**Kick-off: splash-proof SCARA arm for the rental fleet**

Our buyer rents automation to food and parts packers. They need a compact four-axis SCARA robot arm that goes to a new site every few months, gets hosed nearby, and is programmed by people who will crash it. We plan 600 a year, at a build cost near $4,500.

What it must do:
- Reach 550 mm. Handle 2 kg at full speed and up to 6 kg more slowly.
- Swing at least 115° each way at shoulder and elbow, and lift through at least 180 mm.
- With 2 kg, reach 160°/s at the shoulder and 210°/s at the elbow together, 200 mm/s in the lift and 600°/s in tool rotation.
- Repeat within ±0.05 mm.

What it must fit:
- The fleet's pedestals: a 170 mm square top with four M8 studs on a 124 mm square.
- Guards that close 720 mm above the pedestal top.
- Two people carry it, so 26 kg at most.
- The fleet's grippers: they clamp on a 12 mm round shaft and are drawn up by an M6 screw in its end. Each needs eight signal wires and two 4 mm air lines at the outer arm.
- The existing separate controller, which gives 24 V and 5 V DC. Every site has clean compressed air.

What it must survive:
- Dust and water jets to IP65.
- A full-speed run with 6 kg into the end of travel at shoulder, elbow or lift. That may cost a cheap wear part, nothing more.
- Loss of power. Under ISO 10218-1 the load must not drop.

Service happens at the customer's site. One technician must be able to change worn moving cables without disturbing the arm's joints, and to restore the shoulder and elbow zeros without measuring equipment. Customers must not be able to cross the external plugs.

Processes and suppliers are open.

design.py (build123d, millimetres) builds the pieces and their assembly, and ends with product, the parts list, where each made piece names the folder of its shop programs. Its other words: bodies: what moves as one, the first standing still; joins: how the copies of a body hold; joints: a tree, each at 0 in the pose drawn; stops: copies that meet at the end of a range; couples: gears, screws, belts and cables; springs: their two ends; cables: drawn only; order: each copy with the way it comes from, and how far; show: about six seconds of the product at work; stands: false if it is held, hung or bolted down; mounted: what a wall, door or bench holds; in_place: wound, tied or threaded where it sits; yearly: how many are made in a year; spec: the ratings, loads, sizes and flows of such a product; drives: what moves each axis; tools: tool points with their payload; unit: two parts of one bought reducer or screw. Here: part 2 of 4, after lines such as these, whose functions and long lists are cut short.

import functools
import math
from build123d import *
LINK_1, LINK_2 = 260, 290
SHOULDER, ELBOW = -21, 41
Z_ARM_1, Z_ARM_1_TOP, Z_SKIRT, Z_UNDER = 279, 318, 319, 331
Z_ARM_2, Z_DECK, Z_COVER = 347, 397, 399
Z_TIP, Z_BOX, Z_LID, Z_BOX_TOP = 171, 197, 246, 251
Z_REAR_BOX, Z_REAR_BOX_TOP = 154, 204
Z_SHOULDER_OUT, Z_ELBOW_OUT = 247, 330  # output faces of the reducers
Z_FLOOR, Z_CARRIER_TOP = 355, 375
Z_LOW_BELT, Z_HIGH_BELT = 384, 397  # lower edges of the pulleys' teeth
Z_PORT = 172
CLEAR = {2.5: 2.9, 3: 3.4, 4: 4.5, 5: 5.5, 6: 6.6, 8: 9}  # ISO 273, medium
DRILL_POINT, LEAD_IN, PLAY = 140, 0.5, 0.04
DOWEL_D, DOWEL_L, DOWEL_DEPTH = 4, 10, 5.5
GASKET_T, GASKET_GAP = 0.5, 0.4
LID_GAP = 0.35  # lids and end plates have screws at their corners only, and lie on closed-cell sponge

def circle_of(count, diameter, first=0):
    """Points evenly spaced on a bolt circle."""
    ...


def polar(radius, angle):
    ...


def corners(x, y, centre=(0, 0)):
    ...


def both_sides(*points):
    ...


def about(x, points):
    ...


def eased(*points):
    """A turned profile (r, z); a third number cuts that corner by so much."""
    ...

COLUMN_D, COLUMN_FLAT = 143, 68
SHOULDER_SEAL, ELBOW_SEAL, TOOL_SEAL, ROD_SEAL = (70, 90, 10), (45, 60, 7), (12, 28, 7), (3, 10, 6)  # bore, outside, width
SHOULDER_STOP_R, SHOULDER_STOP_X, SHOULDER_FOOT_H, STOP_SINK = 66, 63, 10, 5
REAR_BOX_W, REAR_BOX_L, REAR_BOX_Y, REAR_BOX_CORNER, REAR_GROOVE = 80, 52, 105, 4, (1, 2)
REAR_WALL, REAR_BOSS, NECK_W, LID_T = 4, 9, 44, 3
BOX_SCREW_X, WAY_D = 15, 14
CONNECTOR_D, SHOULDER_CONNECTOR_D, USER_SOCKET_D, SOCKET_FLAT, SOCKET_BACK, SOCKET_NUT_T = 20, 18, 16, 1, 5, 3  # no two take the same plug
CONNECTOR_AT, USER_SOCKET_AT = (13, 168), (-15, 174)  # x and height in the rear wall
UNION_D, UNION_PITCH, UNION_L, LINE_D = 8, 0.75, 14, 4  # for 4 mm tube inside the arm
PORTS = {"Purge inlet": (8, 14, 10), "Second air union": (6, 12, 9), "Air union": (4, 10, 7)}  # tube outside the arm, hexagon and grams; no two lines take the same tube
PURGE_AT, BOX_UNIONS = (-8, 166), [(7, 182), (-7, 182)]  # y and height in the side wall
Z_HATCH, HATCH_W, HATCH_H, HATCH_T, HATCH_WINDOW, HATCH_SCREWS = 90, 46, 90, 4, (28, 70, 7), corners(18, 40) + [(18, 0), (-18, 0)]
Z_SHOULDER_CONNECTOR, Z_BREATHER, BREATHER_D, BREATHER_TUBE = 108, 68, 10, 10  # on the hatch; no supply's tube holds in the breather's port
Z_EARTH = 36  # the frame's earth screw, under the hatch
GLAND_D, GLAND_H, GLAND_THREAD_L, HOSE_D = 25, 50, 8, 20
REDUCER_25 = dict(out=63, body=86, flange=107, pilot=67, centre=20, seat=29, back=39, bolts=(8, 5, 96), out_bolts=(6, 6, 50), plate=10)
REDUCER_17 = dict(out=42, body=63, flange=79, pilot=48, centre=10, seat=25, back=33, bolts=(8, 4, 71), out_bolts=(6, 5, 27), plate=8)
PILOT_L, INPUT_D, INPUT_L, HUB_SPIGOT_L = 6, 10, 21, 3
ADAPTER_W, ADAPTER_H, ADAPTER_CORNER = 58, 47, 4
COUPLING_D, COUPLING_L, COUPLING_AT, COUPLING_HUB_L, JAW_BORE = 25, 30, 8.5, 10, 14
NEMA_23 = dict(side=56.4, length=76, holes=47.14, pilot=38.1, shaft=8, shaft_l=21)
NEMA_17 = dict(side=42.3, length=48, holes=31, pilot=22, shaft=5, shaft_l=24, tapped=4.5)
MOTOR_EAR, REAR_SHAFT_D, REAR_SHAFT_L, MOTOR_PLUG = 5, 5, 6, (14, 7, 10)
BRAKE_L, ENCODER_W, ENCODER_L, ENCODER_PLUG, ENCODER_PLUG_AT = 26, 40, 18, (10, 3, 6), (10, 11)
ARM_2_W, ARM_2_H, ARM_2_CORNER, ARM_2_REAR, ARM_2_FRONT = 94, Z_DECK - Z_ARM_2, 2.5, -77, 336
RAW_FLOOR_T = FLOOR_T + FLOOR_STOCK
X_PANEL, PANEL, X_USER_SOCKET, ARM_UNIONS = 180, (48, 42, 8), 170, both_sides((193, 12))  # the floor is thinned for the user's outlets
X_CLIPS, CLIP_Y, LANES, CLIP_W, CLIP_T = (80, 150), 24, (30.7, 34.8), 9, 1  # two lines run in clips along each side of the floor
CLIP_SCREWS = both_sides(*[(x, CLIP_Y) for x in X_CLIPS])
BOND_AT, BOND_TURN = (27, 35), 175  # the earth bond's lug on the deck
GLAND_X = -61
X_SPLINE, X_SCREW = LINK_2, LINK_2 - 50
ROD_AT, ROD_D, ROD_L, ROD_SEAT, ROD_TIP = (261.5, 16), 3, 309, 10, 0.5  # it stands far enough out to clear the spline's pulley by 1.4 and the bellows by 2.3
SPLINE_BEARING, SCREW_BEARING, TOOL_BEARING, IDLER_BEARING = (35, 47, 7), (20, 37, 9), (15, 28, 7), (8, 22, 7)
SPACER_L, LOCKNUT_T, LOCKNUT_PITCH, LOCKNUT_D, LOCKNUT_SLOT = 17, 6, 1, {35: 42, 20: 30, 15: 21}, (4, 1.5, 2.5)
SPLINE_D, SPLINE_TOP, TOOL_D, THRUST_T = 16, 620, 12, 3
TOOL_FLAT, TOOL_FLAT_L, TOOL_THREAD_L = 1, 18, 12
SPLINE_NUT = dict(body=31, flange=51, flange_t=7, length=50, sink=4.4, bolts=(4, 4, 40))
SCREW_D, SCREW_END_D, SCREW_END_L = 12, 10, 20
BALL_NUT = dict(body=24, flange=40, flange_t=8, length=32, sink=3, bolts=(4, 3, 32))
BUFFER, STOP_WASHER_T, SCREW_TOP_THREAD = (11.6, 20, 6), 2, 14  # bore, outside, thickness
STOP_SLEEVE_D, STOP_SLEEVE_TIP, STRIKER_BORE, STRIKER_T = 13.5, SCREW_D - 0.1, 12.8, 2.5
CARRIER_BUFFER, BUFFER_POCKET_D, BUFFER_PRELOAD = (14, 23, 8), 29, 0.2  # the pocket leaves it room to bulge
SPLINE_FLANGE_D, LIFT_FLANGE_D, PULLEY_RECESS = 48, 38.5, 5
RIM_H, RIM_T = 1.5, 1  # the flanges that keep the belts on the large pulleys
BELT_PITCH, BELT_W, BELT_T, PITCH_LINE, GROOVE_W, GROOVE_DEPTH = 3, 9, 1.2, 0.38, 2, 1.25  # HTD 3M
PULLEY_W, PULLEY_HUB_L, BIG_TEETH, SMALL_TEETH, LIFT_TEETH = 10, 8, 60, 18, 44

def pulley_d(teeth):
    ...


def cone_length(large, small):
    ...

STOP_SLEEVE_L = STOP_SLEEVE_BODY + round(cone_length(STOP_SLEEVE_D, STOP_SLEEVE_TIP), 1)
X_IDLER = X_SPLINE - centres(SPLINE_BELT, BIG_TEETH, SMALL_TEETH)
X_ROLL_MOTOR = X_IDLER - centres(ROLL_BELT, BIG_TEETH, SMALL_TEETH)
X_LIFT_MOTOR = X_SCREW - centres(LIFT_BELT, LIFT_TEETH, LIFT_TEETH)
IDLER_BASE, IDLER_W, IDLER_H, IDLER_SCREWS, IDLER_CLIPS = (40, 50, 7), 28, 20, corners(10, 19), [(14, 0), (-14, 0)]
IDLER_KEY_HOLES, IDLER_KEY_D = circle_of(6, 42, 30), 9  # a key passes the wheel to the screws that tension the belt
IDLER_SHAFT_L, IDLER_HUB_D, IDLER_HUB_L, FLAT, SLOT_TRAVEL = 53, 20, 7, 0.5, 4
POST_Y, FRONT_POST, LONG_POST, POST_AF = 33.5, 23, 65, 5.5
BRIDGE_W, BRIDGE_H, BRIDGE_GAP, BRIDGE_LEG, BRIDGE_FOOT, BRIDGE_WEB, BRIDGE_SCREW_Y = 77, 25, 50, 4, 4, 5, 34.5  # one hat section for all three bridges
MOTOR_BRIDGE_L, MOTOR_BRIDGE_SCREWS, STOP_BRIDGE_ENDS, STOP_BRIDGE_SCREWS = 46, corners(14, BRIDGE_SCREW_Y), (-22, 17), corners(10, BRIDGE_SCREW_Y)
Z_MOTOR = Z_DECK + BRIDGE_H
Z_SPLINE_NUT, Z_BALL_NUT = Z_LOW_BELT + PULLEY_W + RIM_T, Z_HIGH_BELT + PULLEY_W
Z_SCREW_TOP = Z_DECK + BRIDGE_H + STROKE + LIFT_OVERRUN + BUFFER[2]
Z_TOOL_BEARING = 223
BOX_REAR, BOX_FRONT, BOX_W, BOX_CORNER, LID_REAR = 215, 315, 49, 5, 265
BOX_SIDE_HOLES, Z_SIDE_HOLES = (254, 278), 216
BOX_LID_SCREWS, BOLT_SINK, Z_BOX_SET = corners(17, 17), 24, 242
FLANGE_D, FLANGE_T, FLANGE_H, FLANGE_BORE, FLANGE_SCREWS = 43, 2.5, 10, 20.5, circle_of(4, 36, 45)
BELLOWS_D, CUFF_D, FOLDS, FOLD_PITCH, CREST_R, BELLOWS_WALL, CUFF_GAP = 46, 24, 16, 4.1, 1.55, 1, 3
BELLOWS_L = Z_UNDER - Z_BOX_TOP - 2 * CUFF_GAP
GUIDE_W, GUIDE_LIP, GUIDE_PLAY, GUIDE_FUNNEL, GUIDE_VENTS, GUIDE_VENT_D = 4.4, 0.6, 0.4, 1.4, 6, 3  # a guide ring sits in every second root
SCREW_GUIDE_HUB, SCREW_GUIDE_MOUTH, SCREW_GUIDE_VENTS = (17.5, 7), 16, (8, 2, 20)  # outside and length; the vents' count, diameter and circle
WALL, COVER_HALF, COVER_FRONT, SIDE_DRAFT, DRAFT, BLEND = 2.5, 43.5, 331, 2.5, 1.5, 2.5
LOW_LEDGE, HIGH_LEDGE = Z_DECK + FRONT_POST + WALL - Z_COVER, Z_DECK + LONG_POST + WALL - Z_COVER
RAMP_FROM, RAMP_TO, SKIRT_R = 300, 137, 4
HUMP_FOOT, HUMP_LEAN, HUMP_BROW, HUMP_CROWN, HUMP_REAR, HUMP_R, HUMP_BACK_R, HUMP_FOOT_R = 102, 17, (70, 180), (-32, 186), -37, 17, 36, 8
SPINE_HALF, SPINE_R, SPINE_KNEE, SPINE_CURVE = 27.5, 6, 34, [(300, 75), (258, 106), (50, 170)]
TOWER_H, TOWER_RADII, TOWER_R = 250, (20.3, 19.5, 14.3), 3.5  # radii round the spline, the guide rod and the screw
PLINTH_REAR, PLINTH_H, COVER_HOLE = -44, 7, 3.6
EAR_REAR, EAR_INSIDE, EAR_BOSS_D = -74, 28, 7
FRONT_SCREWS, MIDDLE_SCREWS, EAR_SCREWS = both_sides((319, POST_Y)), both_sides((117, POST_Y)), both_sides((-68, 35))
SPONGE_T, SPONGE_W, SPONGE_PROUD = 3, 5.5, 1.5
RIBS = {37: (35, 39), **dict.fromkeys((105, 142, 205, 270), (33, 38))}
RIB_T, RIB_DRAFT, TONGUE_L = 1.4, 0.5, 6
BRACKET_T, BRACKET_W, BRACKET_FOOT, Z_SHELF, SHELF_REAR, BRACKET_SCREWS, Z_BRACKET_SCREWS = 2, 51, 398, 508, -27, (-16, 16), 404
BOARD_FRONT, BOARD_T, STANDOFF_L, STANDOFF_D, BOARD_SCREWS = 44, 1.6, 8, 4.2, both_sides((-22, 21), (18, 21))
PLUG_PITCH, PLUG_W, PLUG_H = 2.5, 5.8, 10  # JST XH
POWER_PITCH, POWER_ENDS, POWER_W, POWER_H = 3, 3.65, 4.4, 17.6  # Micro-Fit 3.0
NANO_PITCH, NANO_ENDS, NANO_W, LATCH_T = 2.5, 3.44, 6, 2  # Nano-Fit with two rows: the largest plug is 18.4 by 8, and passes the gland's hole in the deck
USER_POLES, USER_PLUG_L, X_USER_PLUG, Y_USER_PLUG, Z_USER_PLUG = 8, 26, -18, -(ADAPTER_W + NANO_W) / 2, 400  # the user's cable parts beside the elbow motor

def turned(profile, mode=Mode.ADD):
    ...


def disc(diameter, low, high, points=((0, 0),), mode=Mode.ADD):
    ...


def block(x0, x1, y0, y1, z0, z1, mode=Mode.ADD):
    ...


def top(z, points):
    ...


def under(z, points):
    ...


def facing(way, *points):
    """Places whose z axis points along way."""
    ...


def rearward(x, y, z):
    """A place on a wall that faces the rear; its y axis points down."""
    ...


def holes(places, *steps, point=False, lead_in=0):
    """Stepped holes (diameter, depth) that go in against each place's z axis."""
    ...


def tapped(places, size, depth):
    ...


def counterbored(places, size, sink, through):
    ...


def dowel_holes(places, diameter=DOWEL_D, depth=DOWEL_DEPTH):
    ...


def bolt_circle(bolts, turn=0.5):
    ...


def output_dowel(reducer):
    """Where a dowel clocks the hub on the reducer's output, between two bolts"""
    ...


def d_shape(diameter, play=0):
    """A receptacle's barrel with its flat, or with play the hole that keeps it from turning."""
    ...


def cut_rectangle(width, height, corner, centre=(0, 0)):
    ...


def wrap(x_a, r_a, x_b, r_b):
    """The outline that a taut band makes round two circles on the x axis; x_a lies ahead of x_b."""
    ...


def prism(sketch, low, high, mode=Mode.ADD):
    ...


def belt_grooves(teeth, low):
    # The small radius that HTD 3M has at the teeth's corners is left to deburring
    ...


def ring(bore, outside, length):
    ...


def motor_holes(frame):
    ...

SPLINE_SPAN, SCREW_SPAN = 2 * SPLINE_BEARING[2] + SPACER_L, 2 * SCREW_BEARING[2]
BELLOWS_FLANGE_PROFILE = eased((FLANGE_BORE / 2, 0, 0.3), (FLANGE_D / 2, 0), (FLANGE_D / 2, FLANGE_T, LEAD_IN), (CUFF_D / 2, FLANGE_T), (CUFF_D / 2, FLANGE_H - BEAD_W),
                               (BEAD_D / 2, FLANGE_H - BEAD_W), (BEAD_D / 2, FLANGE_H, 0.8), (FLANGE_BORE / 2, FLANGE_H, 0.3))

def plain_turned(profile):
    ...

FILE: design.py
def make_carrier_buffer():
    """From full speed, with the motor pushing on, it stops the slide in 3.5 mm at 1.5 kN; the screw is then 3.7 mm under the cover"""
    return ring(*CARRIER_BUFFER)


def make_buffer():
    return ring(*BUFFER)  # stretched onto the screw


def make_bellows_flange():
    with BuildPart() as part:
        turned(BELLOWS_FLANGE_PROFILE)
        holes(top(FLANGE_T, FLANGE_SCREWS), (CLEAR[2.5], FLANGE_T))
    return part.part


BIG_R, LIFT_R = pulley_d(BIG_TEETH) / 2, pulley_d(LIFT_TEETH) / 2


def flanged_rim(radius):
    """A pulley's outside, with the flange that the belt lies on."""
    return [(radius + RIM_H, -RIM_T), (radius + RIM_H, 0), (radius, 0), (radius, PULLEY_W)]


SPLINE_PULLEY_BORE = SPLINE_NUT["body"] + 0.4
SPLINE_PULLEY_PROFILE = eased((SPLINE_FLANGE_D / 2, -RIM_T, LEAD_IN), *flanged_rim(BIG_R), (SPLINE_PULLEY_BORE / 2, PULLEY_W, LEAD_IN),
                              (SPLINE_PULLEY_BORE / 2, PULLEY_RECESS), (SPLINE_FLANGE_D / 2, PULLEY_RECESS))
LIFT_PULLEY_PROFILE = eased((BALL_NUT["body"] / 2, -RIM_T, LEAD_IN), *flanged_rim(LIFT_R), (BALL_NUT["body"] / 2, PULLEY_W, LEAD_IN))
IDLER_STEP = Z_HIGH_BELT - Z_LOW_BELT - PULLEY_W - 1
IDLER_WHEEL_PROFILE = eased((IDLER_BEARING[0] / 2, -IDLER_STEP, LEAD_IN), (7, -IDLER_STEP), (7, -RIM_T), *flanged_rim(BIG_R), (IDLER_HUB_D / 2, PULLEY_W),
                            (IDLER_HUB_D / 2, PULLEY_W + IDLER_HUB_L, LEAD_IN), (IDLER_BEARING[0] / 2, PULLEY_W + IDLER_HUB_L, 0.3))
IDLER_SHAFT_PROFILE = eased((0, -3), (5.5, -3, 0.3), (5.5, 0), (IDLER_BEARING[0] / 2, 0), (IDLER_BEARING[0] / 2, IDLER_SHAFT_L, LEAD_IN), (0, IDLER_SHAFT_L))


def make_spline_pulley():
    with BuildPart() as part:
        turned(SPLINE_PULLEY_PROFILE)
        belt_grooves(BIG_TEETH, 0)
        holes(top(PULLEY_W, bolt_circle(SPLINE_NUT["bolts"])), (CLEAR[4], PULLEY_W - PULLEY_RECESS))
    return part.part


def make_belt_flange():
    """The spline pulley's upper flange, clamped under the nut"""
    with BuildPart() as part:
        add(ring(SPLINE_PULLEY_BORE, 2 * (BIG_R + RIM_H), RIM_T))
        disc(CLEAR[4], 0, RIM_T, bolt_circle(SPLINE_NUT["bolts"]), Mode.SUBTRACT)
    return part.part


def make_lift_pulley():
    with BuildPart() as part:
        turned(LIFT_PULLEY_PROFILE)
        belt_grooves(LIFT_TEETH, 0)
        holes(top(PULLEY_W, bolt_circle(BALL_NUT["bolts"])), (CLEAR[3], PULLEY_W + RIM_T))
    return part.part


def make_idler_wheel():
    with BuildPart() as part:
        turned(IDLER_WHEEL_PROFILE)
        belt_grooves(BIG_TEETH, 0)
        holes(top(PULLEY_W, IDLER_KEY_HOLES), (IDLER_KEY_D, PULLEY_W + RIM_T))
        holes(facing((1, 0, 0), (IDLER_HUB_D / 2, 0, PULLEY_W + IDLER_HUB_L / 2)), (3, IDLER_HUB_D / 2))
    return part.part


IDLER_FLAT_FROM = 2 * IDLER_BEARING[2] + 1


def make_idler_shaft():
    with BuildPart() as part:
        turned(IDLER_SHAFT_PROFILE)
        block(IDLER_BEARING[0] / 2 - FLAT, 6, -6, 6, IDLER_FLAT_FROM, IDLER_SHAFT_L, Mode.SUBTRACT)  # for the pulleys' set screws
    return part.part


def make_idler_housing():
    length, width, base = IDLER_BASE
    with BuildPart() as part:
        block(-length / 2, length / 2, -width / 2, width / 2, 0, base)
        block(-length / 2, length / 2, -IDLER_W / 2, IDLER_W / 2, base, IDLER_H)
        holes(top(IDLER_H, [(0, 0)]), (IDLER_BEARING[1], 2 * IDLER_BEARING[2]), (IDLER_BEARING[1] - 3, IDLER_H), lead_in=0.3)
        tapped(top(IDLER_H, IDLER_CLIPS), 3, 7)
        with BuildSketch(), Locations(*IDLER_SCREWS):
            SlotCenterToCenter(SLOT_TRAVEL, CLEAR[4])
        extrude(amount=base, mode=Mode.SUBTRACT)
    return part.part


def bridge_section(stock=0):
    """A hat section with its feet on y = 0; the stock lies under the feet and on the web."""
    inside, outside = BRIDGE_GAP / 2, BRIDGE_GAP / 2 + BRIDGE_LEG
    half = [(inside, BRIDGE_H - BRIDGE_WEB), (inside, -stock), (BRIDGE_W / 2, -stock), (BRIDGE_W / 2, BRIDGE_FOOT), (outside, BRIDGE_FOOT), (outside, BRIDGE_H + stock)]
    with BuildSketch() as section:
        Polygon(*half, *[(-x, y) for x, y in half[::-1]], align=None)
        fillet([vertex for vertex in section.vertices() if 0 < vertex.Y < BRIDGE_H], 0.8)
    return section.sketch


def make_motor_bridge():
    """Carries a NEMA 17 motor and leads its heat into the arm; the slots tension its belt"""
    with BuildPart() as part:
        extrude(Plane.YZ * bridge_section(), amount=MOTOR_BRIDGE_L / 2, both=True)
        holes(top(BRIDGE_H, [(0, 0)]), (NEMA_17["pilot"], BRIDGE_WEB), lead_in=0.3)
        holes(top(BRIDGE_H, motor_holes(NEMA_17)), (CLEAR[3], BRIDGE_WEB))
        with BuildSketch(), Locations(*MOTOR_BRIDGE_SCREWS):
            SlotCenterToCenter(SLOT_TRAVEL, CLEAR[4])
        extrude(amount=BRIDGE_FOOT, mode=Mode.SUBTRACT)
    return part.part


def make_stop_bridge():
    """Stands still over the turning ball nut, and takes the screw's buffer below the end of the stroke; its front ends short of the guide rod"""
    rear, front = STOP_BRIDGE_ENDS
    with BuildPart() as part:
        extrude(Plane.YZ.offset(rear) * bridge_section(), amount=front - rear, dir=(1, 0, 0))
        holes(top(BRIDGE_H, [(0, 0)]), (SCREW_D + 1.5, BRIDGE_WEB))
        holes(under(0, STOP_BRIDGE_SCREWS), (CLEAR[4], BRIDGE_FOOT))
    return part.part


def box_outline():
    return cut_rectangle(BOX_FRONT - BOX_REAR, BOX_W, BOX_CORNER, ((BOX_FRONT + BOX_REAR) / 2, 0))


def make_lower_box():
    height, lid = Z_BOX_TOP - Z_BOX, Z_LID - Z_BOX
    with BuildPart() as part:
        prism(box_outline(), 0, height)
        block(LID_REAR, BOX_FRONT, -BOX_W, BOX_W, lid, height, Mode.SUBTRACT)
        holes(top(lid, [(X_SPLINE, 0)]), (TOOL_BEARING[1], Z_LID - Z_TOOL_BEARING), (TOOL_BEARING[1] - 3, lid), lead_in=LEAD_IN)
        holes(under(0, [(X_SPLINE, 0)]), (TOOL_SEAL[1], TOOL_SEAL[2] + 0.5), lead_in=LEAD_IN)
        tapped(top(lid, about(X_SPLINE, BOX_LID_SCREWS)), 3, 7)
        dowel_holes(top(height, [(X_SCREW, 0)]), SCREW_END_D, SCREW_END_L + 0.5)
        counterbored(under(0, [(X_SCREW, 0)]), 5, BOLT_SINK, height - SCREW_END_L)
        holes(facing((-1, 0, 0), (BOX_REAR, 0, Z_BOX_SET - Z_BOX)), (5, X_SCREW - BOX_REAR))
        tapped(top(height, about(X_SCREW, FLANGE_SCREWS)), 2.5, 5)
        dowel_holes(top(height, [ROD_AT]), ROD_D + PLAY, ROD_SEAT)
        for side in (1, -1):  # for the user's brackets
            tapped(facing((0, side, 0), *[(x, side * BOX_W / 2, Z_SIDE_HOLES - Z_BOX) for x in BOX_SIDE_HOLES]), 4, 7)
    return part.part


def make_box_lid():
    thick, reach = Z_BOX_TOP - Z_LID, Z_LID - Z_TOOL_BEARING - 2 * TOOL_BEARING[2]
    front, rear = BOX_FRONT - X_SPLINE, LID_REAR + 0.2 - X_SPLINE
    with BuildPart() as part:
        prism(cut_rectangle(front - rear, BOX_W, BOX_CORNER, ((front + rear) / 2, 0)), 0, thick)
        turned(eased((0, 0), (0, -reach), (TOOL_BEARING[1] / 2 - PLAY, -reach, 0.3), (TOOL_BEARING[1] / 2 - PLAY, 0)))  # bears on the outer rings
        holes(under(-reach, [(0, 0)]), (TOOL_BEARING[1] - 4, reach), (FLANGE_BORE, reach + thick))
        holes(top(thick, FLANGE_SCREWS), (2.5, thick))
        holes(top(thick, BOX_LID_SCREWS), (CLEAR[3], thick), lead_in=1.7)  # ISO 10642
    return part.part


# ================================================================ cover
BELOW = -10  # the lobes run on below the rim, and are cut off there


def slope(angle):
    return math.tan(math.radians(angle))


def side_view(points, radii, inset):
    with BuildSketch() as view:
        Polygon(*points, align=None)
        if inset:
            offset(amount=-inset, kind=Kind.INTERSECTION)
        for corner, radius in radii.items():
            fillet(view.vertices().sort_by_distance((*points[corner], 0))[0], abs(radius - inset))
    return view.sketch


def lobe(view, half, draft, radius):
    """A side view made solid between two drafted walls, with rounded edges."""
    with BuildPart() as part:
        extrude(Plane.XZ * view, amount=2 * COVER_HALF, both=True)
        with BuildSketch(Plane.YZ):
            Polygon(*[(side * (half - z * slope(draft)), z) for side, z in ((-1, 2 * BELOW), (1, 2 * BELOW), (1, TOWER_H), (-1, TOWER_H))], align=None)
        extrude(amount=2 * COVER_FRONT, both=True, mode=Mode.INTERSECT)
        walls = [face for face in part.faces().filter_by(GeomType.PLANE) if abs(face.normal_at().Y) > 0.99]
        fillet([edge for face in walls for edge in face.edges() if edge.bounding_box().max.Z > -1], radius)
    return part.part


def nose(z):
    return (COVER_FRONT - z * slope(DRAFT), z)


def cover_skirt(inset):
    """Its ledge sweeps up into the hump's front."""
    rise = 30
    points = [nose(BELOW), nose(LOW_LEDGE), (RAMP_FROM, LOW_LEDGE), (RAMP_TO, HIGH_LEDGE), (HUMP_FOOT, HIGH_LEDGE),
              (HUMP_FOOT - rise * slope(HUMP_LEAN), HIGH_LEDGE + rise), (40, HIGH_LEDGE + rise), (40, BELOW)]
    return lobe(side_view(points, {1: SKIRT_R + 1, 2: -20, 3: 20, 4: -HUMP_FOOT_R, 5: SKIRT_R + 1}, inset), COVER_HALF - inset, SIDE_DRAFT, SKIRT_R - inset)


def cover_plinth(inset):
    points = [(50, BELOW), (50, PLINTH_H), (PLINTH_REAR + PLINTH_H * slope(DRAFT), PLINTH_H), (PLINTH_REAR + BELOW * slope(DRAFT), BELOW)]
    return lobe(side_view(points, {2: SKIRT_R}, inset), COVER_HALF - inset, SIDE_DRAFT, SKIRT_R - 1 - inset)


def cover_hump(inset):
    ahead = tuple(2 * b - c for b, c in zip(HUMP_BROW, HUMP_CROWN))
    view = side_view([(ahead[0], BELOW), ahead, HUMP_CROWN, (HUMP_REAR, BELOW)], {2: HUMP_BACK_R}, inset)
    brow = Plane((HUMP_FOOT, 0, HIGH_LEDGE), x_dir=(0, 1, 0), z_dir=(1, 0, slope(HUMP_LEAN))).offset(-inset)
    with BuildPart() as part:
        add(lobe(view, COVER_HALF - inset, SIDE_DRAFT, HUMP_R - inset))
        split(bisect_by=brow, keep=Keep.BOTTOM)
        front = [face for face in part.faces().filter_by(GeomType.PLANE) if face.normal_at().dot(brow.z_dir) > 0.999][0]
        fillet([edge for edge in front.edges() if edge.bounding_box().max.Z > -1], SKIRT_R - inset)
    return part.part


def cover_spine(inset):
    with BuildSketch() as view:
        with BuildLine():
            Polyline(SPINE_CURVE[2], (SPINE_CURVE[2][0], BELOW), nose(BELOW), nose(SPINE_KNEE))
            rise = ThreePointArc(nose(SPINE_KNEE), *SPINE_CURVE[:2])
            TangentArc(*SPINE_CURVE[1:], tangent=rise % 1)
        make_face()
        if inset:
            offset(amount=-inset, kind=Kind.INTERSECTION)
        fillet(view.vertices().sort_by_distance((*nose(SPINE_KNEE), 0))[0], 15 - inset)
    return lobe(view.sketch, SPINE_HALF - inset, DRAFT, SPINE_R - inset)


def cover_tower(inset):
    def level(z):
        grown = (TOWER_H - z) * slope(DRAFT) - inset
        front, middle, rear = ((x, radius + grown) for x, radius in zip((X_SPLINE, ROD_AT[0], X_SCREW), TOWER_RADII))
        return Pos(0, 0, z) * (wrap(*front, *middle) + wrap(*middle, *rear))

    with BuildPart() as part:
        loft([level(SPINE_KNEE), level(TOWER_H - inset)], ruled=True)
        fillet(part.edges().group_by(Axis.Z)[-1], TOWER_R - inset)
    return part.part


def seam(whole, a, b):
    """The edges along which two lobes meet."""
    skins = [Shell(lobe.faces()) for lobe in (a, b)]
    return [edge for edge in whole.edges() if edge.center().Z > 2 * PLINTH_H and all(skin.distance_to(edge @ t) < 1e-3 for t in (0.3, 0.7) for skin in skins)]


@functools.cache
def cover_body(inset):
    """The cover's outside as a solid, or with WALL the room in it."""
    spine, tower = cover_spine(inset), cover_tower(inset)
    with BuildPart() as low:
        add(cover_skirt(inset))
        add(cover_hump(inset))
        add(cover_plinth(inset))
    with BuildPart() as part:
        add(low.part)
        add(spine)
        if not inset:
            fillet(seam(part.part, low.part, spine), BLEND)
        add(tower)
        if not inset:
            fillet(seam(part.part, tower, spine), BLEND)
    return part.part


def cover_room():
    """The room in the cover, less the ribs that run from its rim up to the ledge, or die away in the hump's wall."""
    with BuildPart() as part:
        add(cover_body(WALL))
        for x, (inner, _) in RIBS.items():
            with BuildSketch(Plane.XY.offset(-1)), Locations(*both_sides((x, (inner + COVER_HALF) / 2))):
                Rectangle(RIB_T, COVER_HALF - inner)
            extrude(amount=HUMP_CROWN[1], taper=-RIB_DRAFT, mode=Mode.SUBTRACT)
    return part.part


@functools.cache
def make_cover():
    with BuildPart() as part:
        add(cover_body(0))
        split(bisect_by=Plane.XY, keep=Keep.TOP)
        with BuildSketch(), Locations(*both_sides(((EAR_REAR + PLINTH_REAR + 2 * WALL) / 2, (EAR_INSIDE + COVER_HALF - 1) / 2))):
            RectangleRounded(PLINTH_REAR + 2 * WALL - EAR_REAR, COVER_HALF - 1 - EAR_INSIDE, 3)
        extrude(amount=WALL)
        disc(EAR_BOSS_D, Z_DECK - Z_COVER, 0, EAR_SCREWS)
        add(cover_room(), mode=Mode.SUBTRACT)
        with BuildSketch():
            for x, (inner, outer) in RIBS.items():
                with Locations(*both_sides((x, (inner + outer) / 2))):
                    Rectangle(RIB_T, outer - inner)
        extrude(amount=-TONGUE_L, taper=RIB_DRAFT)
        chamfer(part.edges().filter_by(Axis.X).group_by(Axis.Z)[0], 1)
        holes(top(LOW_LEDGE + 1, FRONT_SCREWS) + top(HIGH_LEDGE + 1, MIDDLE_SCREWS) + top(WALL + 1, EAR_SCREWS), (COVER_HOLE, 6))
    return part.part


def make_cover_gasket():
    front, rear, half = COVER_FRONT + SPONGE_PROUD, EAR_REAR - SPONGE_PROUD, COVER_HALF + SPONGE_PROUD
    wall = PLINTH_REAR - SPONGE_PROUD
    with BuildPart() as part:
        with BuildSketch():
            with Locations(((front + rear) / 2, 0)):
                RectangleRounded(front - rear, 2 * half, 3)
            with Locations(((front + wall) / 2, 0)):
                RectangleRounded(front - wall - 2 * SPONGE_W + 1, 2 * (half - SPONGE_W), 2, mode=Mode.SUBTRACT)
            with Locations((rear, 0)):  # round the gland
                RectangleRounded(2 * (wall - rear), 2 * (EAR_INSIDE - 2), 3, mode=Mode.SUBTRACT)
            with Locations(*EAR_SCREWS):
                Circle(EAR_BOSS_D / 2 + 0.25, mode=Mode.SUBTRACT)
        extrude(amount=SPONGE_T)
    return part.part


# ================================================================ junction board
def make_junction_board():
    with BuildPart() as part:
        with BuildSketch(), Locations(((BOARD_FRONT + SHELF_REAR) / 2, 0)):
            RectangleRounded(BOARD_FRONT - SHELF_REAR, BRACKET_W, 2)
        extrude(amount=BOARD_T)
        disc(3.2, 0, BOARD_T, BOARD_SCREWS, Mode.SUBTRACT)
    return part.part


def make_harness_bracket():
    """Stands on the elbow adapter and carries the junction board over the motor; z = 0 is the shelf's underside."""
    leg = ADAPTER_W / 2
    with BuildPart() as part:
        with BuildSketch(Plane.XZ) as side:
            Polygon((leg, BRACKET_FOOT - Z_SHELF), (leg + BRACKET_T, BRACKET_FOOT - Z_SHELF), (leg + BRACKET_T, BRACKET_T), (SHELF_REAR, BRACKET_T), (SHELF_REAR, 0), (leg, 0), align=None)
            fillet(side.vertices().sort_by_distance((leg, 0, 0))[0], BRACKET_T)
            fillet(side.vertices().sort_by_distance((leg + 2 * BRACKET_T, 2 * BRACKET_T, 0))[0], 2 * BRACKET_T)
        extrude(amount=BRACKET_W / 2, both=True)
        disc(STANDOFF_D, 0, BRACKET_T, BOARD_SCREWS, Mode.SUBTRACT)
        holes(facing((1, 0, 0), *[(leg + BRACKET_T, y, Z_BRACKET_SCREWS - Z_SHELF) for y in BRACKET_SCREWS]), (CLEAR[4], BRACKET_T))
    return part.part


# ================================================================ bought parts
HEADS = {2.5: (4.5, 2), 3: (5.5, 2.5), 4: (7, 3), 5: (8.5, 4), 6: (10, 5), 8: (13, 6)}  # ISO 4762: head, key
WASHERS = {4: (4.3, 9, 0.8), 8: (8.4, 16, 1.6)}  # ISO 7089
SEAL_WASHER, BOLT_SEAL, LARGE_WASHER, SPRING_WASHER = (3.6, 7.5, 1), (5.7, 9, 1), (3.2, 9, 0.8), (8.2, 14, 2)
TOOTHED_WASHER, LUG, TAB = (4.3, 8, 0.5), (4.3, 8, 0.8, 12), (5.3, 10, 0.8, 16)  # DIN 6798; bore, outside, thickness, and the reach to the wire
BOND_D, BARREL_D, BARREL_L, TAB_AT = 2.4, 3.6, 6, 8  # 1.5 mm2
STUD_L, POST_STUD, POST_HOLE = 27, 5.5, 8
TRUNK_D, TRUNK_PITCH, TRUNK_X, TRUNK_Y, TIE_W, TIE_T, TIE_BITE = 5, 5.2, 12, 31.6, 4.5, 1.2, 0.2


def hexagon(across, low, high, mode=Mode.ADD):
    with BuildSketch() as flats:
        RegularPolygon(across / 2, 6, major_radius=False)
    prism(flats.sketch, low, high, mode)


def shank(size, length):
    return [(0, -length), (size / 2, -length, min(0.12 * size, 0.6))]


@functools.cache
def cap_screw(size, length):
    head, key = HEADS[size]
    with BuildPart() as part:
        turned(eased(*shank(size, length), (size / 2, 0), (head / 2, 0), (head / 2, size, 0.1 * size), (0, size)))
        hexagon(key, 0.45 * size, size, Mode.SUBTRACT)
    return part.part


def make_countersunk_screw():
    with BuildPart() as part:
        turned(eased(*shank(3, 10), (1.5, -1.86), (3.36, 0), (0, 0)))
        hexagon(2, -1.3, 0, Mode.SUBTRACT)
    return part.part


@functools.cache
def set_screw(size, length):
    with BuildPart() as part:
        turned(eased(*shank(size, length), (size / 2, 0), (0, 0)))
        hexagon(size / 2, -0.45 * size, 0, Mode.SUBTRACT)
    return part.part


def make_anchor_stud():
    return plain_turned(eased((0, -STUD_L), (4, -STUD_L), (4, 0, 0.6), (0, 0)))

def nut(size, across, height):
    with BuildPart() as part:
        hexagon(across, 0, height)
        edge = 0.08 * across
        turned([(size / 2, 0), (across / 2, 0), (across / 2 + edge, 0.7 * edge), (across / 2 + edge, height - 0.7 * edge), (across / 2, height), (size / 2, height)], Mode.INTERSECT)
    return part.part


def make_button_screw():
    with BuildPart() as part:
        turned(eased(*shank(6, 12), (3, 0), (5.25, 0), (5.25, 3.3), (0, 3.3)))
        fillet(part.edges().group_by(Axis.Z)[-1], 2.8)
        hexagon(4, 1.2, 3.3, Mode.SUBTRACT)
    return part.part


def make_dowel():
    return plain_turned(eased((0, 0), (DOWEL_D / 2, 0, 0.4), (DOWEL_D / 2, DOWEL_L, 0.4), (0, DOWEL_L)))


def o_ring(bore, cord):
    with BuildPart() as part:
        Torus((bore + cord) / 2, cord / 2)
    return part.part


def lip_seal(bore, outside, width):
    r, rim = bore / 2, outside / 2
    wall = min(1.5, (rim - r) / 3)
    return plain_turned(eased((r + 0.3, 0), (rim, 0), (rim, width, 0.3), (rim - wall, width), (rim - wall, wall), (r + wall, wall), (r + wall, width - wall / 2),
                              (r + 0.3, width - wall / 2), (r, 0.65 * width), (r + 0.3, 0.4 * width)))


def inner_ring(bore, outside, width):
    return ring(bore, bore + 0.32 * (outside - bore), width)


def outer_ring(bore, outside, width):
    """With the balls and shields, which lie below its faces."""
    balls, race = (bore + 0.32 * (outside - bore)) / 2 + 0.05, (outside - 0.32 * (outside - bore)) / 2
    return plain_turned([(balls, 0.3), (race, 0.3), (race, 0), (outside / 2, 0), (outside / 2, width), (race, width), (race, width - 0.3), (balls, width - 0.3)])


def post(length):
    with BuildPart() as part:
        hexagon(POST_AF, 0, length)
        disc(3, -POST_STUD, 0)
        disc(3, length - POST_HOLE, length, mode=Mode.SUBTRACT)
    return part.part


def roller_ring(reducer, gap):
    r = reducer["out"] / 2 + gap
    return [(r, 4 - gap), (r + 4 + gap, 8), (r, 12 + gap)]


def reducer_housing(reducer):
    """Circular spline, outer roller ring and input cover; z runs from the output face to the input."""
    body, flange, pilot, room, shaft = reducer["body"] / 2, reducer["flange"] / 2, reducer["pilot"] / 2, reducer["out"] / 2 + 0.05, INPUT_D / 2 + 0.05
    seat, back = reducer["seat"], reducer["back"]
    with BuildPart() as part:
        turned(eased((room, 1), (body, 1, LEAD_IN), (body, seat), (flange, seat), (flange, back), (pilot, back), (pilot, back + PILOT_L, LEAD_IN), (shaft, back + PILOT_L),
                     (shaft, back + 4.05), (shaft + 4, back + 4.05), (shaft + 4, back + 0.95), (shaft, back + 0.95), (shaft, back - 1), (room, back - 1), *roller_ring(reducer, 0.05)[::-1]))
        disc(CLEAR[reducer["bolts"][1]], seat, back, bolt_circle(reducer["bolts"]), Mode.SUBTRACT)
    return part.part


def reducer_output(reducer):
    """Output flange with the inner roller ring and the flexspline's cup."""
    r, rim = reducer["out"] / 2, reducer["back"] - 2
    with BuildPart() as part:
        turned([(0, 0), (r, 0), *roller_ring(reducer, 0), (r, rim), (r - 1, rim), (r - 1, 15), (0, 15)])
        holes(under(0, [(0, 0)]), (reducer["centre"], HUB_SPIGOT_L + 1), lead_in=0.3)
        holes(under(0, bolt_circle(reducer["out_bolts"])), (reducer["out_bolts"][1], 13))
        holes(under(0, [output_dowel(reducer)]), (DOWEL_D, DOWEL_DEPTH))
    return part.part


def wave_generator(reducer):
    r, shaft, back = reducer["out"] / 2 - 1.05, INPUT_D / 2, reducer["back"]
    return plain_turned(eased((0, back - 10), (r, back - 10), (r, back - 2.5), (shaft, back - 2.5), (shaft, back + 1), (shaft + 4, back + 1), (shaft + 4, back + 4), (shaft, back + 4),
                              (shaft, back + INPUT_L, LEAD_IN), (0, back + INPUT_L)))


def sectors(count, angle, first, bore):
    with BuildSketch() as fan:
        with PolarLocations(0, count, first):
            Polygon((0, 0), polar(COUPLING_D, -angle / 2), polar(COUPLING_D, angle / 2), align=None)
        Circle(COUPLING_D / 2, mode=Mode.INTERSECT)
        Circle(bore / 2, mode=Mode.SUBTRACT)
    return fan.sketch


def coupling_hub(bore):
    """A slit clamp hub with two jaws; z = 0 is its back."""
    r = COUPLING_D / 2
    with BuildPart() as part:
        disc(COUPLING_D, 0, COUPLING_HUB_L)
        prism(sectors(2, 45, 0, JAW_BORE), COUPLING_HUB_L, COUPLING_L - COUPLING_HUB_L - 1)
        disc(bore, 0, COUPLING_HUB_L, mode=Mode.SUBTRACT)
        block(-0.5, 0.5, 0, r, 0, COUPLING_HUB_L, Mode.SUBTRACT)
        holes(facing((1, 0, 0), (r, r - 4, COUPLING_HUB_L / 2)), (5.5, r - 6), (2.5, r - 4))
    return part.part


def make_coupling_spider():
    """Its legs are squeezed between the jaws, so that there is no backlash."""
    height = COUPLING_L - 2 * COUPLING_HUB_L
    with BuildPart() as part:
        disc(JAW_BORE - 0.2, 0, height)
        prism(sectors(4, 46, 45, INPUT_D + 1), 0, height)
        disc(INPUT_D + 1, 0, height, mode=Mode.SUBTRACT)
    return part.part


def motor_plug_at(frame):
    """Where the lead leaves the motor's plug."""
    if frame is NEMA_23:
        return (0, -frame["side"] / 2 - MOTOR_PLUG[1] / 2, frame["length"])
    return (0, frame["side"] / 2 + MOTOR_PLUG[1], frame["length"] - MOTOR_PLUG[2] / 2)


def motor_case(frame):
    """z = 0 is the mounting face, and the shaft points down."""
    side, length = frame["side"], frame["length"]
    wide, deep, high = MOTOR_PLUG
    with BuildPart() as part:
        prism(cut_rectangle(side, side, 2.5), 0, length)
        with BuildSketch(Plane.XY.offset(10)):  # the laminations lie below the end bells
            Rectangle(2 * side, 2 * side)
            add(cut_rectangle(side - 0.6, side - 0.6, 5), mode=Mode.SUBTRACT)
        extrude(amount=length - 10 - high, mode=Mode.SUBTRACT)
        disc(frame["pilot"], -1.6, 0)
        if frame is NEMA_23:
            with BuildSketch(Plane.XY.offset(MOTOR_EAR)), Locations(*corners(side / 2, side / 2)):
                RectangleRounded(19, 19, 4)
            extrude(amount=length, mode=Mode.SUBTRACT)
            disc(CLEAR[4], 0, MOTOR_EAR, motor_holes(frame), Mode.SUBTRACT)
            block(-wide / 2, wide / 2, -side / 2 - deep, -side / 2, length - high, length)
        else:
            holes(under(0, motor_holes(frame)), (3, frame["tapped"]))
            block(-wide / 2, wide / 2, side / 2, side / 2 + deep, length - high, length)
        disc(frame["shaft"] + 0.1, -2, 9, mode=Mode.SUBTRACT)
        disc(0.6 * side + 0.4, 8.95, length - 8.95, mode=Mode.SUBTRACT)
        disc(REAR_SHAFT_D + 0.1, 9, length, mode=Mode.SUBTRACT)
    return part.part


def motor_rotor(frame, further=0):
    r, length, tip = frame["shaft"] / 2, frame["length"], frame["length"] + further + REAR_SHAFT_L
    with BuildPart() as part:
        turned(eased((0, -frame["shaft_l"]), (r, -frame["shaft_l"], 0.3), (r, 9), (0.3 * frame["side"], 9), (0.3 * frame["side"], length - 9),
                     (REAR_SHAFT_D / 2, length - 9), (REAR_SHAFT_D / 2, tip, 0.3), (0, tip)))
        if frame is NEMA_17:
            block(r - FLAT, r, -r, r, -frame["shaft_l"], -4, Mode.SUBTRACT)
        block(REAR_SHAFT_D / 2 - FLAT, r, -r, r, length + 1, tip, Mode.SUBTRACT)
    return part.part


def make_encoder():
    (wide, deep, high), (x, z) = ENCODER_PLUG, ENCODER_PLUG_AT
    with BuildPart() as part:
        prism(cut_rectangle(ENCODER_W, ENCODER_W, 2.5), 0, ENCODER_L)
        block(x - wide / 2, x + wide / 2, ENCODER_W / 2, ENCODER_W / 2 + deep, z - high / 2, z + high / 2)
        disc(REAR_SHAFT_D + 1, 0, REAR_SHAFT_L + 1, mode=Mode.SUBTRACT)
    return part.part


def make_brake_case():
    side = NEMA_17["side"]
    with BuildPart() as part:
        prism(cut_rectangle(side, side, 2.5), 0, BRAKE_L)
        block(-4, 4, side / 2, side / 2 + MOTOR_PLUG[1], BRAKE_L / 2 - 3, BRAKE_L / 2 + 3)
        disc(30.4, 2.95, 8.05, mode=Mode.SUBTRACT)
        disc(REAR_SHAFT_D + 1, 0, BRAKE_L, mode=Mode.SUBTRACT)
    return part.part


def make_brake_disc():
    with BuildPart() as part:
        disc(30, 3, 8)
        disc(REAR_SHAFT_D + PLAY, 3, 8, mode=Mode.SUBTRACT)
        block(REAR_SHAFT_D / 2 - FLAT + PLAY / 2, 4, -2, 2, 3, 8)
    return part.part


def stock_pulley(teeth, bore):
    """A flanged pulley; z = 0 is the end of its hub."""
    r, low = pulley_d(teeth) / 2, PULLEY_HUB_L + 1
    with BuildPart() as part:
        turned(eased((bore / 2, 0, 0.3), (8, 0), (8, low - 1), (r + 2.3, low - 1), (r + 2.3, low), (r, low), (r, low + PULLEY_W), (r + 2.3, low + PULLEY_W),
                     (r + 2.3, low + PULLEY_W + 1), (bore / 2, low + PULLEY_W + 1, 0.3)))
        belt_grooves(teeth, low)
        holes(facing((1, 0, 0), (8, 0, PULLEY_HUB_L / 2)), (3, 8))
    return part.part


def belt(x_a, teeth_a, x_b, teeth_b):
    a, b = pulley_d(teeth_a) / 2, pulley_d(teeth_b) / 2
    with BuildPart() as part:
        prism(wrap(0, a + BELT_T, x_b - x_a, b + BELT_T), 0, BELT_W)
        prism(wrap(0, a, x_b - x_a, b), 0, BELT_W, Mode.SUBTRACT)
    return part.part


def flanged_nut(sizes, bore):
    """z = 0 is the flange's seat."""
    with BuildPart() as part:
        disc(sizes["body"], sizes["flange_t"] - sizes["length"], sizes["flange_t"])
        disc(sizes["flange"], 0, sizes["flange_t"])
        disc(bore + 0.1, -sizes["length"], sizes["length"], mode=Mode.SUBTRACT)
        counterbored(top(sizes["flange_t"], bolt_circle(sizes["bolts"])), sizes["bolts"][1], sizes["sink"], sizes["flange_t"])
    return part.part


SPLINE_TRACKS = circle_of(4, SPLINE_D + 1)


def make_spline_nut():
    with BuildPart() as part:
        add(flanged_nut(SPLINE_NUT, SPLINE_D))
        disc(2.9, SPLINE_NUT["flange_t"] - SPLINE_NUT["length"] + 3, SPLINE_NUT["flange_t"] - 3, SPLINE_TRACKS)  # the rows of balls
    return part.part


def make_spline_shaft():
    """z = 0 is the tool end, 12 h7. The flat clocks a tool and is the roll's zero; an M6 screw draws the tool against the end face."""
    thread, shoulder, end = Z_TOOL_BEARING - LOCKNUT_T - 1 - Z_TIP, Z_TOOL_BEARING + 2 * TOOL_BEARING[2] + THRUST_T - Z_TIP, SPLINE_TOP - Z_TIP
    with BuildPart() as part:
        turned(eased((0, 0), (TOOL_D / 2, 0, LEAD_IN), (TOOL_D / 2, thread), (TOOL_BEARING[0] / 2, thread, LEAD_IN), (TOOL_BEARING[0] / 2, shoulder), (SPLINE_D / 2, shoulder),
                     (SPLINE_D / 2, end, LEAD_IN), (0, end)))
        disc(3, Z_UNDER - Z_TIP, end, SPLINE_TRACKS, Mode.SUBTRACT)
        block(-TOOL_D, TOOL_FLAT - TOOL_D / 2, -TOOL_D, TOOL_D, 0, TOOL_FLAT_L, Mode.SUBTRACT)
        tapped(under(0, [(0, 0)]), 6, TOOL_THREAD_L)
    return part.part


def make_ball_screw():
    """z = 0 is the top of the lower box; the shoulder stands on the stop sleeve."""
    end, neck = Z_SCREW_TOP - Z_BOX_TOP, (SCREW_END_D - PLAY) / 2
    with BuildPart() as part:
        turned(eased((0, -SCREW_END_L), (SCREW_END_D / 2, -SCREW_END_L, LEAD_IN), (SCREW_END_D / 2, 0), (neck, 0), (neck, STOP_SLEEVE_L),
                     (SCREW_D / 2, STOP_SLEEVE_L), (SCREW_D / 2, end, 0.3), (0, end)))
        disc(5, -SCREW_END_L, -SCREW_END_L + 12, mode=Mode.SUBTRACT)
        block(-SCREW_END_D, FLAT - SCREW_END_D / 2, -5, 5, Z_BOX_SET - Z_BOX_TOP - 4, Z_BOX_SET - Z_BOX_TOP + 4, Mode.SUBTRACT)
        tapped(top(end, [(0, 0)]), 6, SCREW_TOP_THREAD)
    return part.part


def bellows_side(inset):
    """The half section, out from the axis, within the bellows' outside, or within its inside, from one cuff to the other."""
    crest, root = CREST_R - inset, FOLD_PITCH / 2 - CREST_R + inset
    cuff = CUFF_D / 2 + BELLOWS_WALL - inset
    r_crest, r_root = BELLOWS_D / 2 - CREST_R, cuff + root
    first = (BELLOWS_L - (FOLDS - 1) * FOLD_PITCH) / 2
    with BuildLine() as side:
        Line((cuff, 0), (cuff, first - FOLD_PITCH / 2))
        for z in (first + k * FOLD_PITCH for k in range(FOLDS)):
            RadiusArc((cuff, z - FOLD_PITCH / 2), (r_root, z - crest), root)
            Line((r_root, z - crest), (r_crest, z - crest))
            ThreePointArc((r_crest, z - crest), (r_crest + crest, z), (r_crest, z + crest))
            Line((r_crest, z + crest), (r_root, z + crest))
            RadiusArc((r_root, z + crest), (cuff, z + FOLD_PITCH / 2), root)
        Line((cuff, BELLOWS_L - first + FOLD_PITCH / 2), (cuff, BELLOWS_L))
        Polyline((cuff, BELLOWS_L), (0, BELLOWS_L), (0, 0), (cuff, 0))
    return Plane.XZ * Face(side.wire())


def make_bellows():
    with BuildPart() as part:
        revolve(bellows_side(0), Axis.Z)
        revolve(bellows_side(BELLOWS_WALL), Axis.Z, mode=Mode.SUBTRACT)
    return part.part


def guide_ring(half, vents, vent_d, vent_circle):
    """Acetal, bonded into a root of its bellows. It slides on the shaft, so that the air inside can't bow the folds aside, and its vents pass that air.
    half: its profile from the bore out to its upper face"""
    half, root = [*half, (CUFF_D / 2 + GUIDE_LIP, GUIDE_W / 2)], FOLD_PITCH / 2 - CREST_R + BELLOWS_WALL
    with BuildPart() as part:
        turned([(r, -z) for r, z in half] + half[::-1])
        Torus(CUFF_D / 2 + root, root, mode=Mode.SUBTRACT)
        disc(vent_d, -GUIDE_W, GUIDE_W, circle_of(vents, vent_circle), Mode.SUBTRACT)
    return part.part


def make_spline_guide_ring():
    bore = SPLINE_D + GUIDE_PLAY
    return guide_ring([(bore / 2, GUIDE_W / 2 - GUIDE_FUNNEL), (bore / 2 + GUIDE_FUNNEL, GUIDE_W / 2)], GUIDE_VENTS, GUIDE_VENT_D, bore)


def make_screw_guide_ring():
    """As the slide goes down, the upper five pass from the stop sleeve to the screw, where they have 0.95 of play a side and lean with 0.6 N at most.
    The land is unbroken and longer than the ball groove is wide, so it bears on the crests only; the funnel comes back onto the sleeve cone on cone"""
    bore, (hub, length) = STOP_SLEEVE_D + GUIDE_PLAY, SCREW_GUIDE_HUB
    return guide_ring([(bore / 2, length / 2 - cone_length(SCREW_GUIDE_MOUTH, bore)), (SCREW_GUIDE_MOUTH / 2, length / 2), (hub / 2, length / 2), (hub / 2, GUIDE_W / 2)], *SCREW_GUIDE_VENTS)


def make_hose_gland():
    with BuildPart() as part:
        turned(eased((9.5, -GLAND_THREAD_L), (GLAND_D / 2, -GLAND_THREAD_L, LEAD_IN), (GLAND_D / 2, 0), (14.5, 0), (14.5, 32, 2), (12.5, 32), (12.5, GLAND_H, 1),
                     (HOSE_D / 2, GLAND_H), (HOSE_D / 2, 12), (9.5, 12)))
        for low, high in ((0, 6), (13, 27)):
            with Locations((0, 0, low)):
                add(nut(GLAND_D, 30, high - low))
    return part.part


def receptacle(size, *pins):
    """It goes through its wall from inside with the leads potted in, and a nut holds it; z = 0 is its sealed flange. pins: count and circle."""
    r, barrel = size / 2, REAR_WALL + SOCKET_NUT_T + 1
    with BuildPart() as part:
        turned(eased((0, -SOCKET_BACK), (r - 1, -SOCKET_BACK, LEAD_IN), (r - 1, -2), (r + 2, -2), (r + 2, 0), (0, 0)))
        prism(d_shape(size), 0, barrel)
        turned(eased((r - 1.2, barrel), (r - 1.2, 2 * barrel, 0.3), (r - 2.2, 2 * barrel), (r - 2.2, barrel)))
        disc(1, barrel, barrel + 6, [at for count, circle in pins for at in circle_of(count, circle)])
        block(-1, 1, r - 2.8, r - 2, barrel, 2 * barrel)  # key
    return part.part


def socket_nut(size):
    return nut(size, size + 4, SOCKET_NUT_T)


def push_in_fitting(size, length, across, tube, bore):
    with BuildPart() as part:
        disc(size, -length, 0)
        hexagon(across, 0, 7)
        disc(across - 0.5, 7, 15)
        holes(top(15, [(0, 0)]), (tube, 12), (bore, 15 + length))
    return part.part


def bulkhead_union(name):
    """Screwed through a wall, with a push-in port at each end; only the outer one differs from line to line."""
    tube, across, _ = PORTS[name]
    with BuildPart() as part:
        add(push_in_fitting(UNION_D, UNION_L, across, tube, 2.5))
        holes(under(-UNION_L, [(0, 0)]), (LINE_D, 12))
    return part.part


def make_tube_clip():
    """A P-clip for two lines side by side; its origin is its screw."""
    loop, middle, apart = LINE_D / 2 + CLIP_T, sum(LANES) / 2 - CLIP_Y, LANES[1] - LANES[0]
    with BuildPart() as part:
        with BuildSketch(Plane.YZ):
            with Locations((-CLIP_W / 2, 0)):
                Rectangle(middle + CLIP_W / 2, 2 * CLIP_T, align=Align.MIN)
            with Locations((middle, loop)):
                SlotCenterToCenter(apart, 2 * loop)
                SlotCenterToCenter(apart, LINE_D, mode=Mode.SUBTRACT)
        extrude(amount=CLIP_W / 2, both=True)
        disc(4.3, 0, 2 * CLIP_T, mode=Mode.SUBTRACT)
    return part.part


def make_ring_lug():
    """Its barrel points along x."""
    bore, outside, thick, reach = LUG
    with BuildPart() as part:
        disc(outside, 0, thick)
        block(0, reach - BARREL_L / 2, -BARREL_D / 3, BARREL_D / 3, 0, thick)
        with BuildSketch(Plane.YZ.offset(reach)), Locations((0, BARREL_D / 2)):
            Circle(BARREL_D / 2)
        extrude(amount=-BARREL_L)
        disc(bore, 0, thick, mode=Mode.SUBTRACT)
    return part.part


def make_earth_tab():
    """A toothed eye with an upright blade; the bond's push-on receptacle is drawn on the blade"""
    bore, outside, thick, reach = TAB
    with BuildPart() as part:
        disc(outside, 0, thick)
        block(0, TAB_AT + thick / 2, -3.15, 3.15, 0, thick)
        block(TAB_AT - thick / 2, TAB_AT + thick / 2, -3.15, 3.15, 0, reach - BARREL_L)
        block(TAB_AT - 1.5, TAB_AT + 1.5, -3.8, 3.8, 2, reach - BARREL_L)
        disc(BARREL_D, reach - BARREL_L, reach, [(TAB_AT, 0)])
        disc(bore, 0, thick, mode=Mode.SUBTRACT)
    return part.part


def make_motor_tie():
    """Holds the three trunks and the user's plug against the elbow motor."""
    half, out, (near, far) = NEMA_23["side"] / 2, TRUNK_Y + TRUNK_D / 2, (X_USER_PLUG + side * nano_length(USER_POLES) / 2 for side in (1, -1))
    front, rear = [(ADAPTER_W / 2 + BRACKET_T, BRACKET_W / 2), (half - 2.5, half), (TRUNK_X + 1, out)], (-half, half - 2.5)
    left = [*front, (-TRUNK_X - 1, out), (2.5 - half, half), rear]
    right = [*front, (near, ADAPTER_W / 2 + NANO_W), (far, ADAPTER_W / 2 + NANO_W), rear]
    with BuildSketch() as inside:
        Polygon(*left, *[(x, -y) for x, y in right[::-1]], align=None)
    return cable_tie(inside.sketch, (-half - TIE_T - 3, 0))


def make_bundle_tie():
    """Bites into the trunks' jackets, and its head is too wide to pass the gland, so that they can't pull on the connector."""
    radius = TRUNK_PITCH + TRUNK_D / 2 - TIE_BITE
    with BuildSketch() as inside:
        Circle(radius)
    return cable_tie(inside.sketch, (-radius - TIE_T - 3, 0))


def cable_tie(inside, head):
    with BuildPart() as part:
        with BuildSketch():
            add(inside)
            offset(amount=TIE_T)
            with Locations(head):
                Rectangle(3 + TIE_T, 5, align=(Align.MIN, Align.CENTER))
            add(inside, mode=Mode.SUBTRACT)
        extrude(amount=TIE_W)
    return part.part


def plug(poles):
    """An XH header with its keyed plug in it."""
    half = (poles + 1) * PLUG_PITCH / 2
    with BuildPart() as part:
        block(-half, half, -PLUG_W / 2, PLUG_W / 2, 0, 7)
        block(0.8 - half, half - 0.8, 0.8 - PLUG_W / 2, PLUG_W / 2 - 0.8, 7, PLUG_H)
    return part.part


def power_plug(poles):
    """A single-row Micro-Fit header with its latched plug in it."""
    half = poles * POWER_PITCH / 2
    with BuildPart() as part:
        block(-half - POWER_ENDS / 2, half + POWER_ENDS / 2, -POWER_W / 2, POWER_W / 2, 0, PLUG_H)
        block(-half - 0.4, half + 0.4, -POWER_W / 2, POWER_W / 2, PLUG_H, POWER_H)
        block(-2, 2, -POWER_W / 2 - LATCH_T, -POWER_W / 2, 5, POWER_H)  # latch
    return part.part


def nano_length(poles):
    return (poles / 2 - 1) * NANO_PITCH + NANO_ENDS


def nano_plug(poles, height):
    """A Nano-Fit header, or a socket on a lead, with its latched plug in it."""
    half = nano_length(poles) / 2
    with BuildPart() as part:
        block(-half, half, -NANO_W / 2, NANO_W / 2, 0, height)
        block(-2.6, 2.6, NANO_W / 2, NANO_W / 2 + LATCH_T, height - 10, height)  # latch
    return part.part


# ================================================================ places
DOWN, ASIDE = Rot(180, 0, 0), Rot(0, 0, 90)
BASE = Location()
ARM_1 = Rot(0, 0, SHOULDER - 90)
ARM_2 = ARM_1 * Pos(LINK_1, 0, 0) * Rot(0, 0, ELBOW)
SPLINE, SCREW, IDLER = (ARM_2 * Pos(x, 0, 0) for x in (X_SPLINE, X_SCREW, X_IDLER))
REAR_BOX = Pos(0, REAR_BOX_Y, 0)
SHOULDER_GEAR, ELBOW_GEAR = Pos(0, 0, Z_SHOULDER_OUT) * DOWN, ARM_2 * Pos(0, 0, Z_ELBOW_OUT)
SHOULDER_BACK, ELBOW_BACK = SHOULDER_GEAR * Pos(0, 0, REDUCER_25["back"]), ELBOW_GEAR * Pos(0, 0, REDUCER_17["back"])
MOTORS = {"shoulder": SHOULDER_BACK * Pos(0, 0, ADAPTER_H), "elbow": ELBOW_BACK * Pos(0, 0, ADAPTER_H),
          "lift": ARM_2 * Pos(X_LIFT_MOTOR, 0, Z_MOTOR) * Rot(0, 0, 90), "roll": ARM_2 * Pos(X_ROLL_MOTOR, 0, Z_MOTOR) * Rot(0, 0, -90)}
FRAMES = {"shoulder": NEMA_23, "elbow": NEMA_23, "lift": NEMA_17, "roll": NEMA_17}
BRAKE = MOTORS["lift"] * Pos(0, 0, NEMA_17["length"])
ENCODERS = {axis: place * Pos(0, 0, FRAMES[axis]["length"] + BRAKE_L * (axis == "lift")) * Rot(0, 0, 180 * (FRAMES[axis] is NEMA_23)) for axis, place in MOTORS.items()}
BELT_MOTORS = [MOTORS["lift"], MOTORS["roll"]]
MOTOR_PULLEYS = [place * ASIDE * Pos(0, 0, Z_BALL_NUT + PULLEY_HUB_L + 1 - Z_MOTOR) * DOWN for place in BELT_MOTORS]
Z_IDLER_TOP = Z_FLOOR + IDLER_H
Z_LIDS = (Z_REAR_BOX - LID_GAP - LID_T, Z_REAR_BOX_TOP + LID_GAP)
GLANDS = [REAR_BOX * Pos(0, 0, Z_LIDS[1] + LID_T), ARM_2 * Pos(GLAND_X, 0, Z_DECK) * Rot(0, 0, 30)]
HATCH = rearward(0, COLUMN_FLAT + GASKET_GAP, Z_HATCH)
SHOULDER_CONNECTOR, BREATHER = HATCH * Pos(0, Z_HATCH - Z_SHOULDER_CONNECTOR), HATCH * Pos(0, Z_HATCH - Z_BREATHER, HATCH_T)
CONNECTOR, BOX_SOCKET = (rearward(x, REAR_BOX_Y + REAR_BOX_L / 2 - REAR_WALL, z) for x, z in (CONNECTOR_AT, USER_SOCKET_AT))
USER_SOCKETS = [BOX_SOCKET, ARM_2 * Pos(X_USER_SOCKET, 0, Z_ARM_2 + REAR_WALL) * DOWN]
PURGE_INLET, *AIR_UNIONS = facing((-1, 0, 0), *[(-REAR_BOX_W / 2, REAR_BOX_Y + y, z) for y, z in [PURGE_AT, *BOX_UNIONS]]) + [ARM_2 * place for place in under(Z_ARM_2, ARM_UNIONS)]
CLIPS = [ARM_2 * Pos(x, y, Z_ARM_2 + RAW_FLOOR_T) * Rot(0, 0, 180 * (y < 0)) for x, y in CLIP_SCREWS]
USER_PLUG = ARM_2 * Pos(X_USER_PLUG, Y_USER_PLUG, Z_USER_PLUG) * Rot(0, 0, 180)
BOX_SCREWS = [rearward(x, REAR_BOX_Y - REAR_BOX_L / 2 + REAR_WALL, Z_PORT) for x in (-BOX_SCREW_X, BOX_SCREW_X)]
EARTH_TAB, EARTH_POINT, BOND_POINT = BOX_SCREWS[1], rearward(0, COLUMN_FLAT, Z_EARTH), ARM_2 * Pos(*BOND_AT, Z_DECK)
BOND_LUG = BOND_POINT * Pos(0, 0, TOOTHED_WASHER[2]) * Rot(0, 0, BOND_TURN)
ARM_ENDS = [ARM_2 * Plane((x, 0, Z_ARM_2 + ARM_2_H / 2), x_dir=(0, way, 0), z_dir=(way, 0, 0)).location for x, way in ((ARM_2_FRONT, 1), (ARM_2_REAR, -1))]
FLANGES = [axis * place for place in (Pos(0, 0, Z_UNDER) * DOWN, Pos(0, 0, Z_BOX_TOP)) for axis in (SPLINE, SCREW)]
COVER_SCREWS = top(Z_COVER + LOW_LEDGE, FRONT_SCREWS) + top(Z_COVER + HIGH_LEDGE, MIDDLE_SCREWS) + top(Z_COVER + WALL, EAR_SCREWS)
ARCH_FROM, ARCH_TO = (gland.position + Vector(0, 0, GLAND_H) for gland in GLANDS)
ARCH_SPAN = Vector((ARCH_TO - ARCH_FROM).X, (ARCH_TO - ARCH_FROM).Y, 0)
ACROSS = ARCH_SPAN.normalized().cross(Vector(0, 0, 1))
CLAMP_BORE, CLAMP_T, CLAMP_W, Z_BUNDLE_TIE = CUFF_D + 1.7 * BELLOWS_WALL, 0.6, 3, Z_LIDS[1] + LID_T - GLAND_THREAD_L - TIE_W


def on(frame, places):
    return [frame * place for place in places]


def at(frame, *heights):
    return [frame * Pos(0, 0, z) for z in heights]


def point(frame, x=0, y=0, z=0):
    return [round(value, 3) for value in (frame * Pos(x, y, z)).position]


def way(frame, x, y, z):
    return [round(value, 6) for value in (frame * Pos(x, y, z)).position - frame.position]


def copies(shape, places):
    return [place * shape for place in places]


def on_flat(frame, radius, length, z):
    """A set screw of that length whose tip bears on a flat at that radius."""
    return frame * Pos(radius + length, 0, z) * Rot(0, 90, 0)


if __name__ == "__main__":
    spline_bearings, screw_bearings = at(SPLINE, Z_CARRIER_TOP - SPLINE_BEARING[2], Z_CARRIER_TOP - SPLINE_SPAN), at(SCREW, Z_CARRIER_TOP - SCREW_BEARING[2], Z_CARRIER_TOP - SCREW_SPAN)
    tool_bearings, idler_bearings = at(SPLINE, Z_TOOL_BEARING, Z_TOOL_BEARING + TOOL_BEARING[2]), at(IDLER, Z_IDLER_TOP - 2 * IDLER_BEARING[2], Z_IDLER_TOP - IDLER_BEARING[2])
    big_motors = [MOTORS["shoulder"], MOTORS["elbow"]]
    couplings = at(SHOULDER_BACK, COUPLING_AT) + at(ELBOW_BACK, COUPLING_AT)
    shoulder_stop = ARM_1 * Pos(SHOULDER_STOP_X, 0, Z_ARM_1) * DOWN
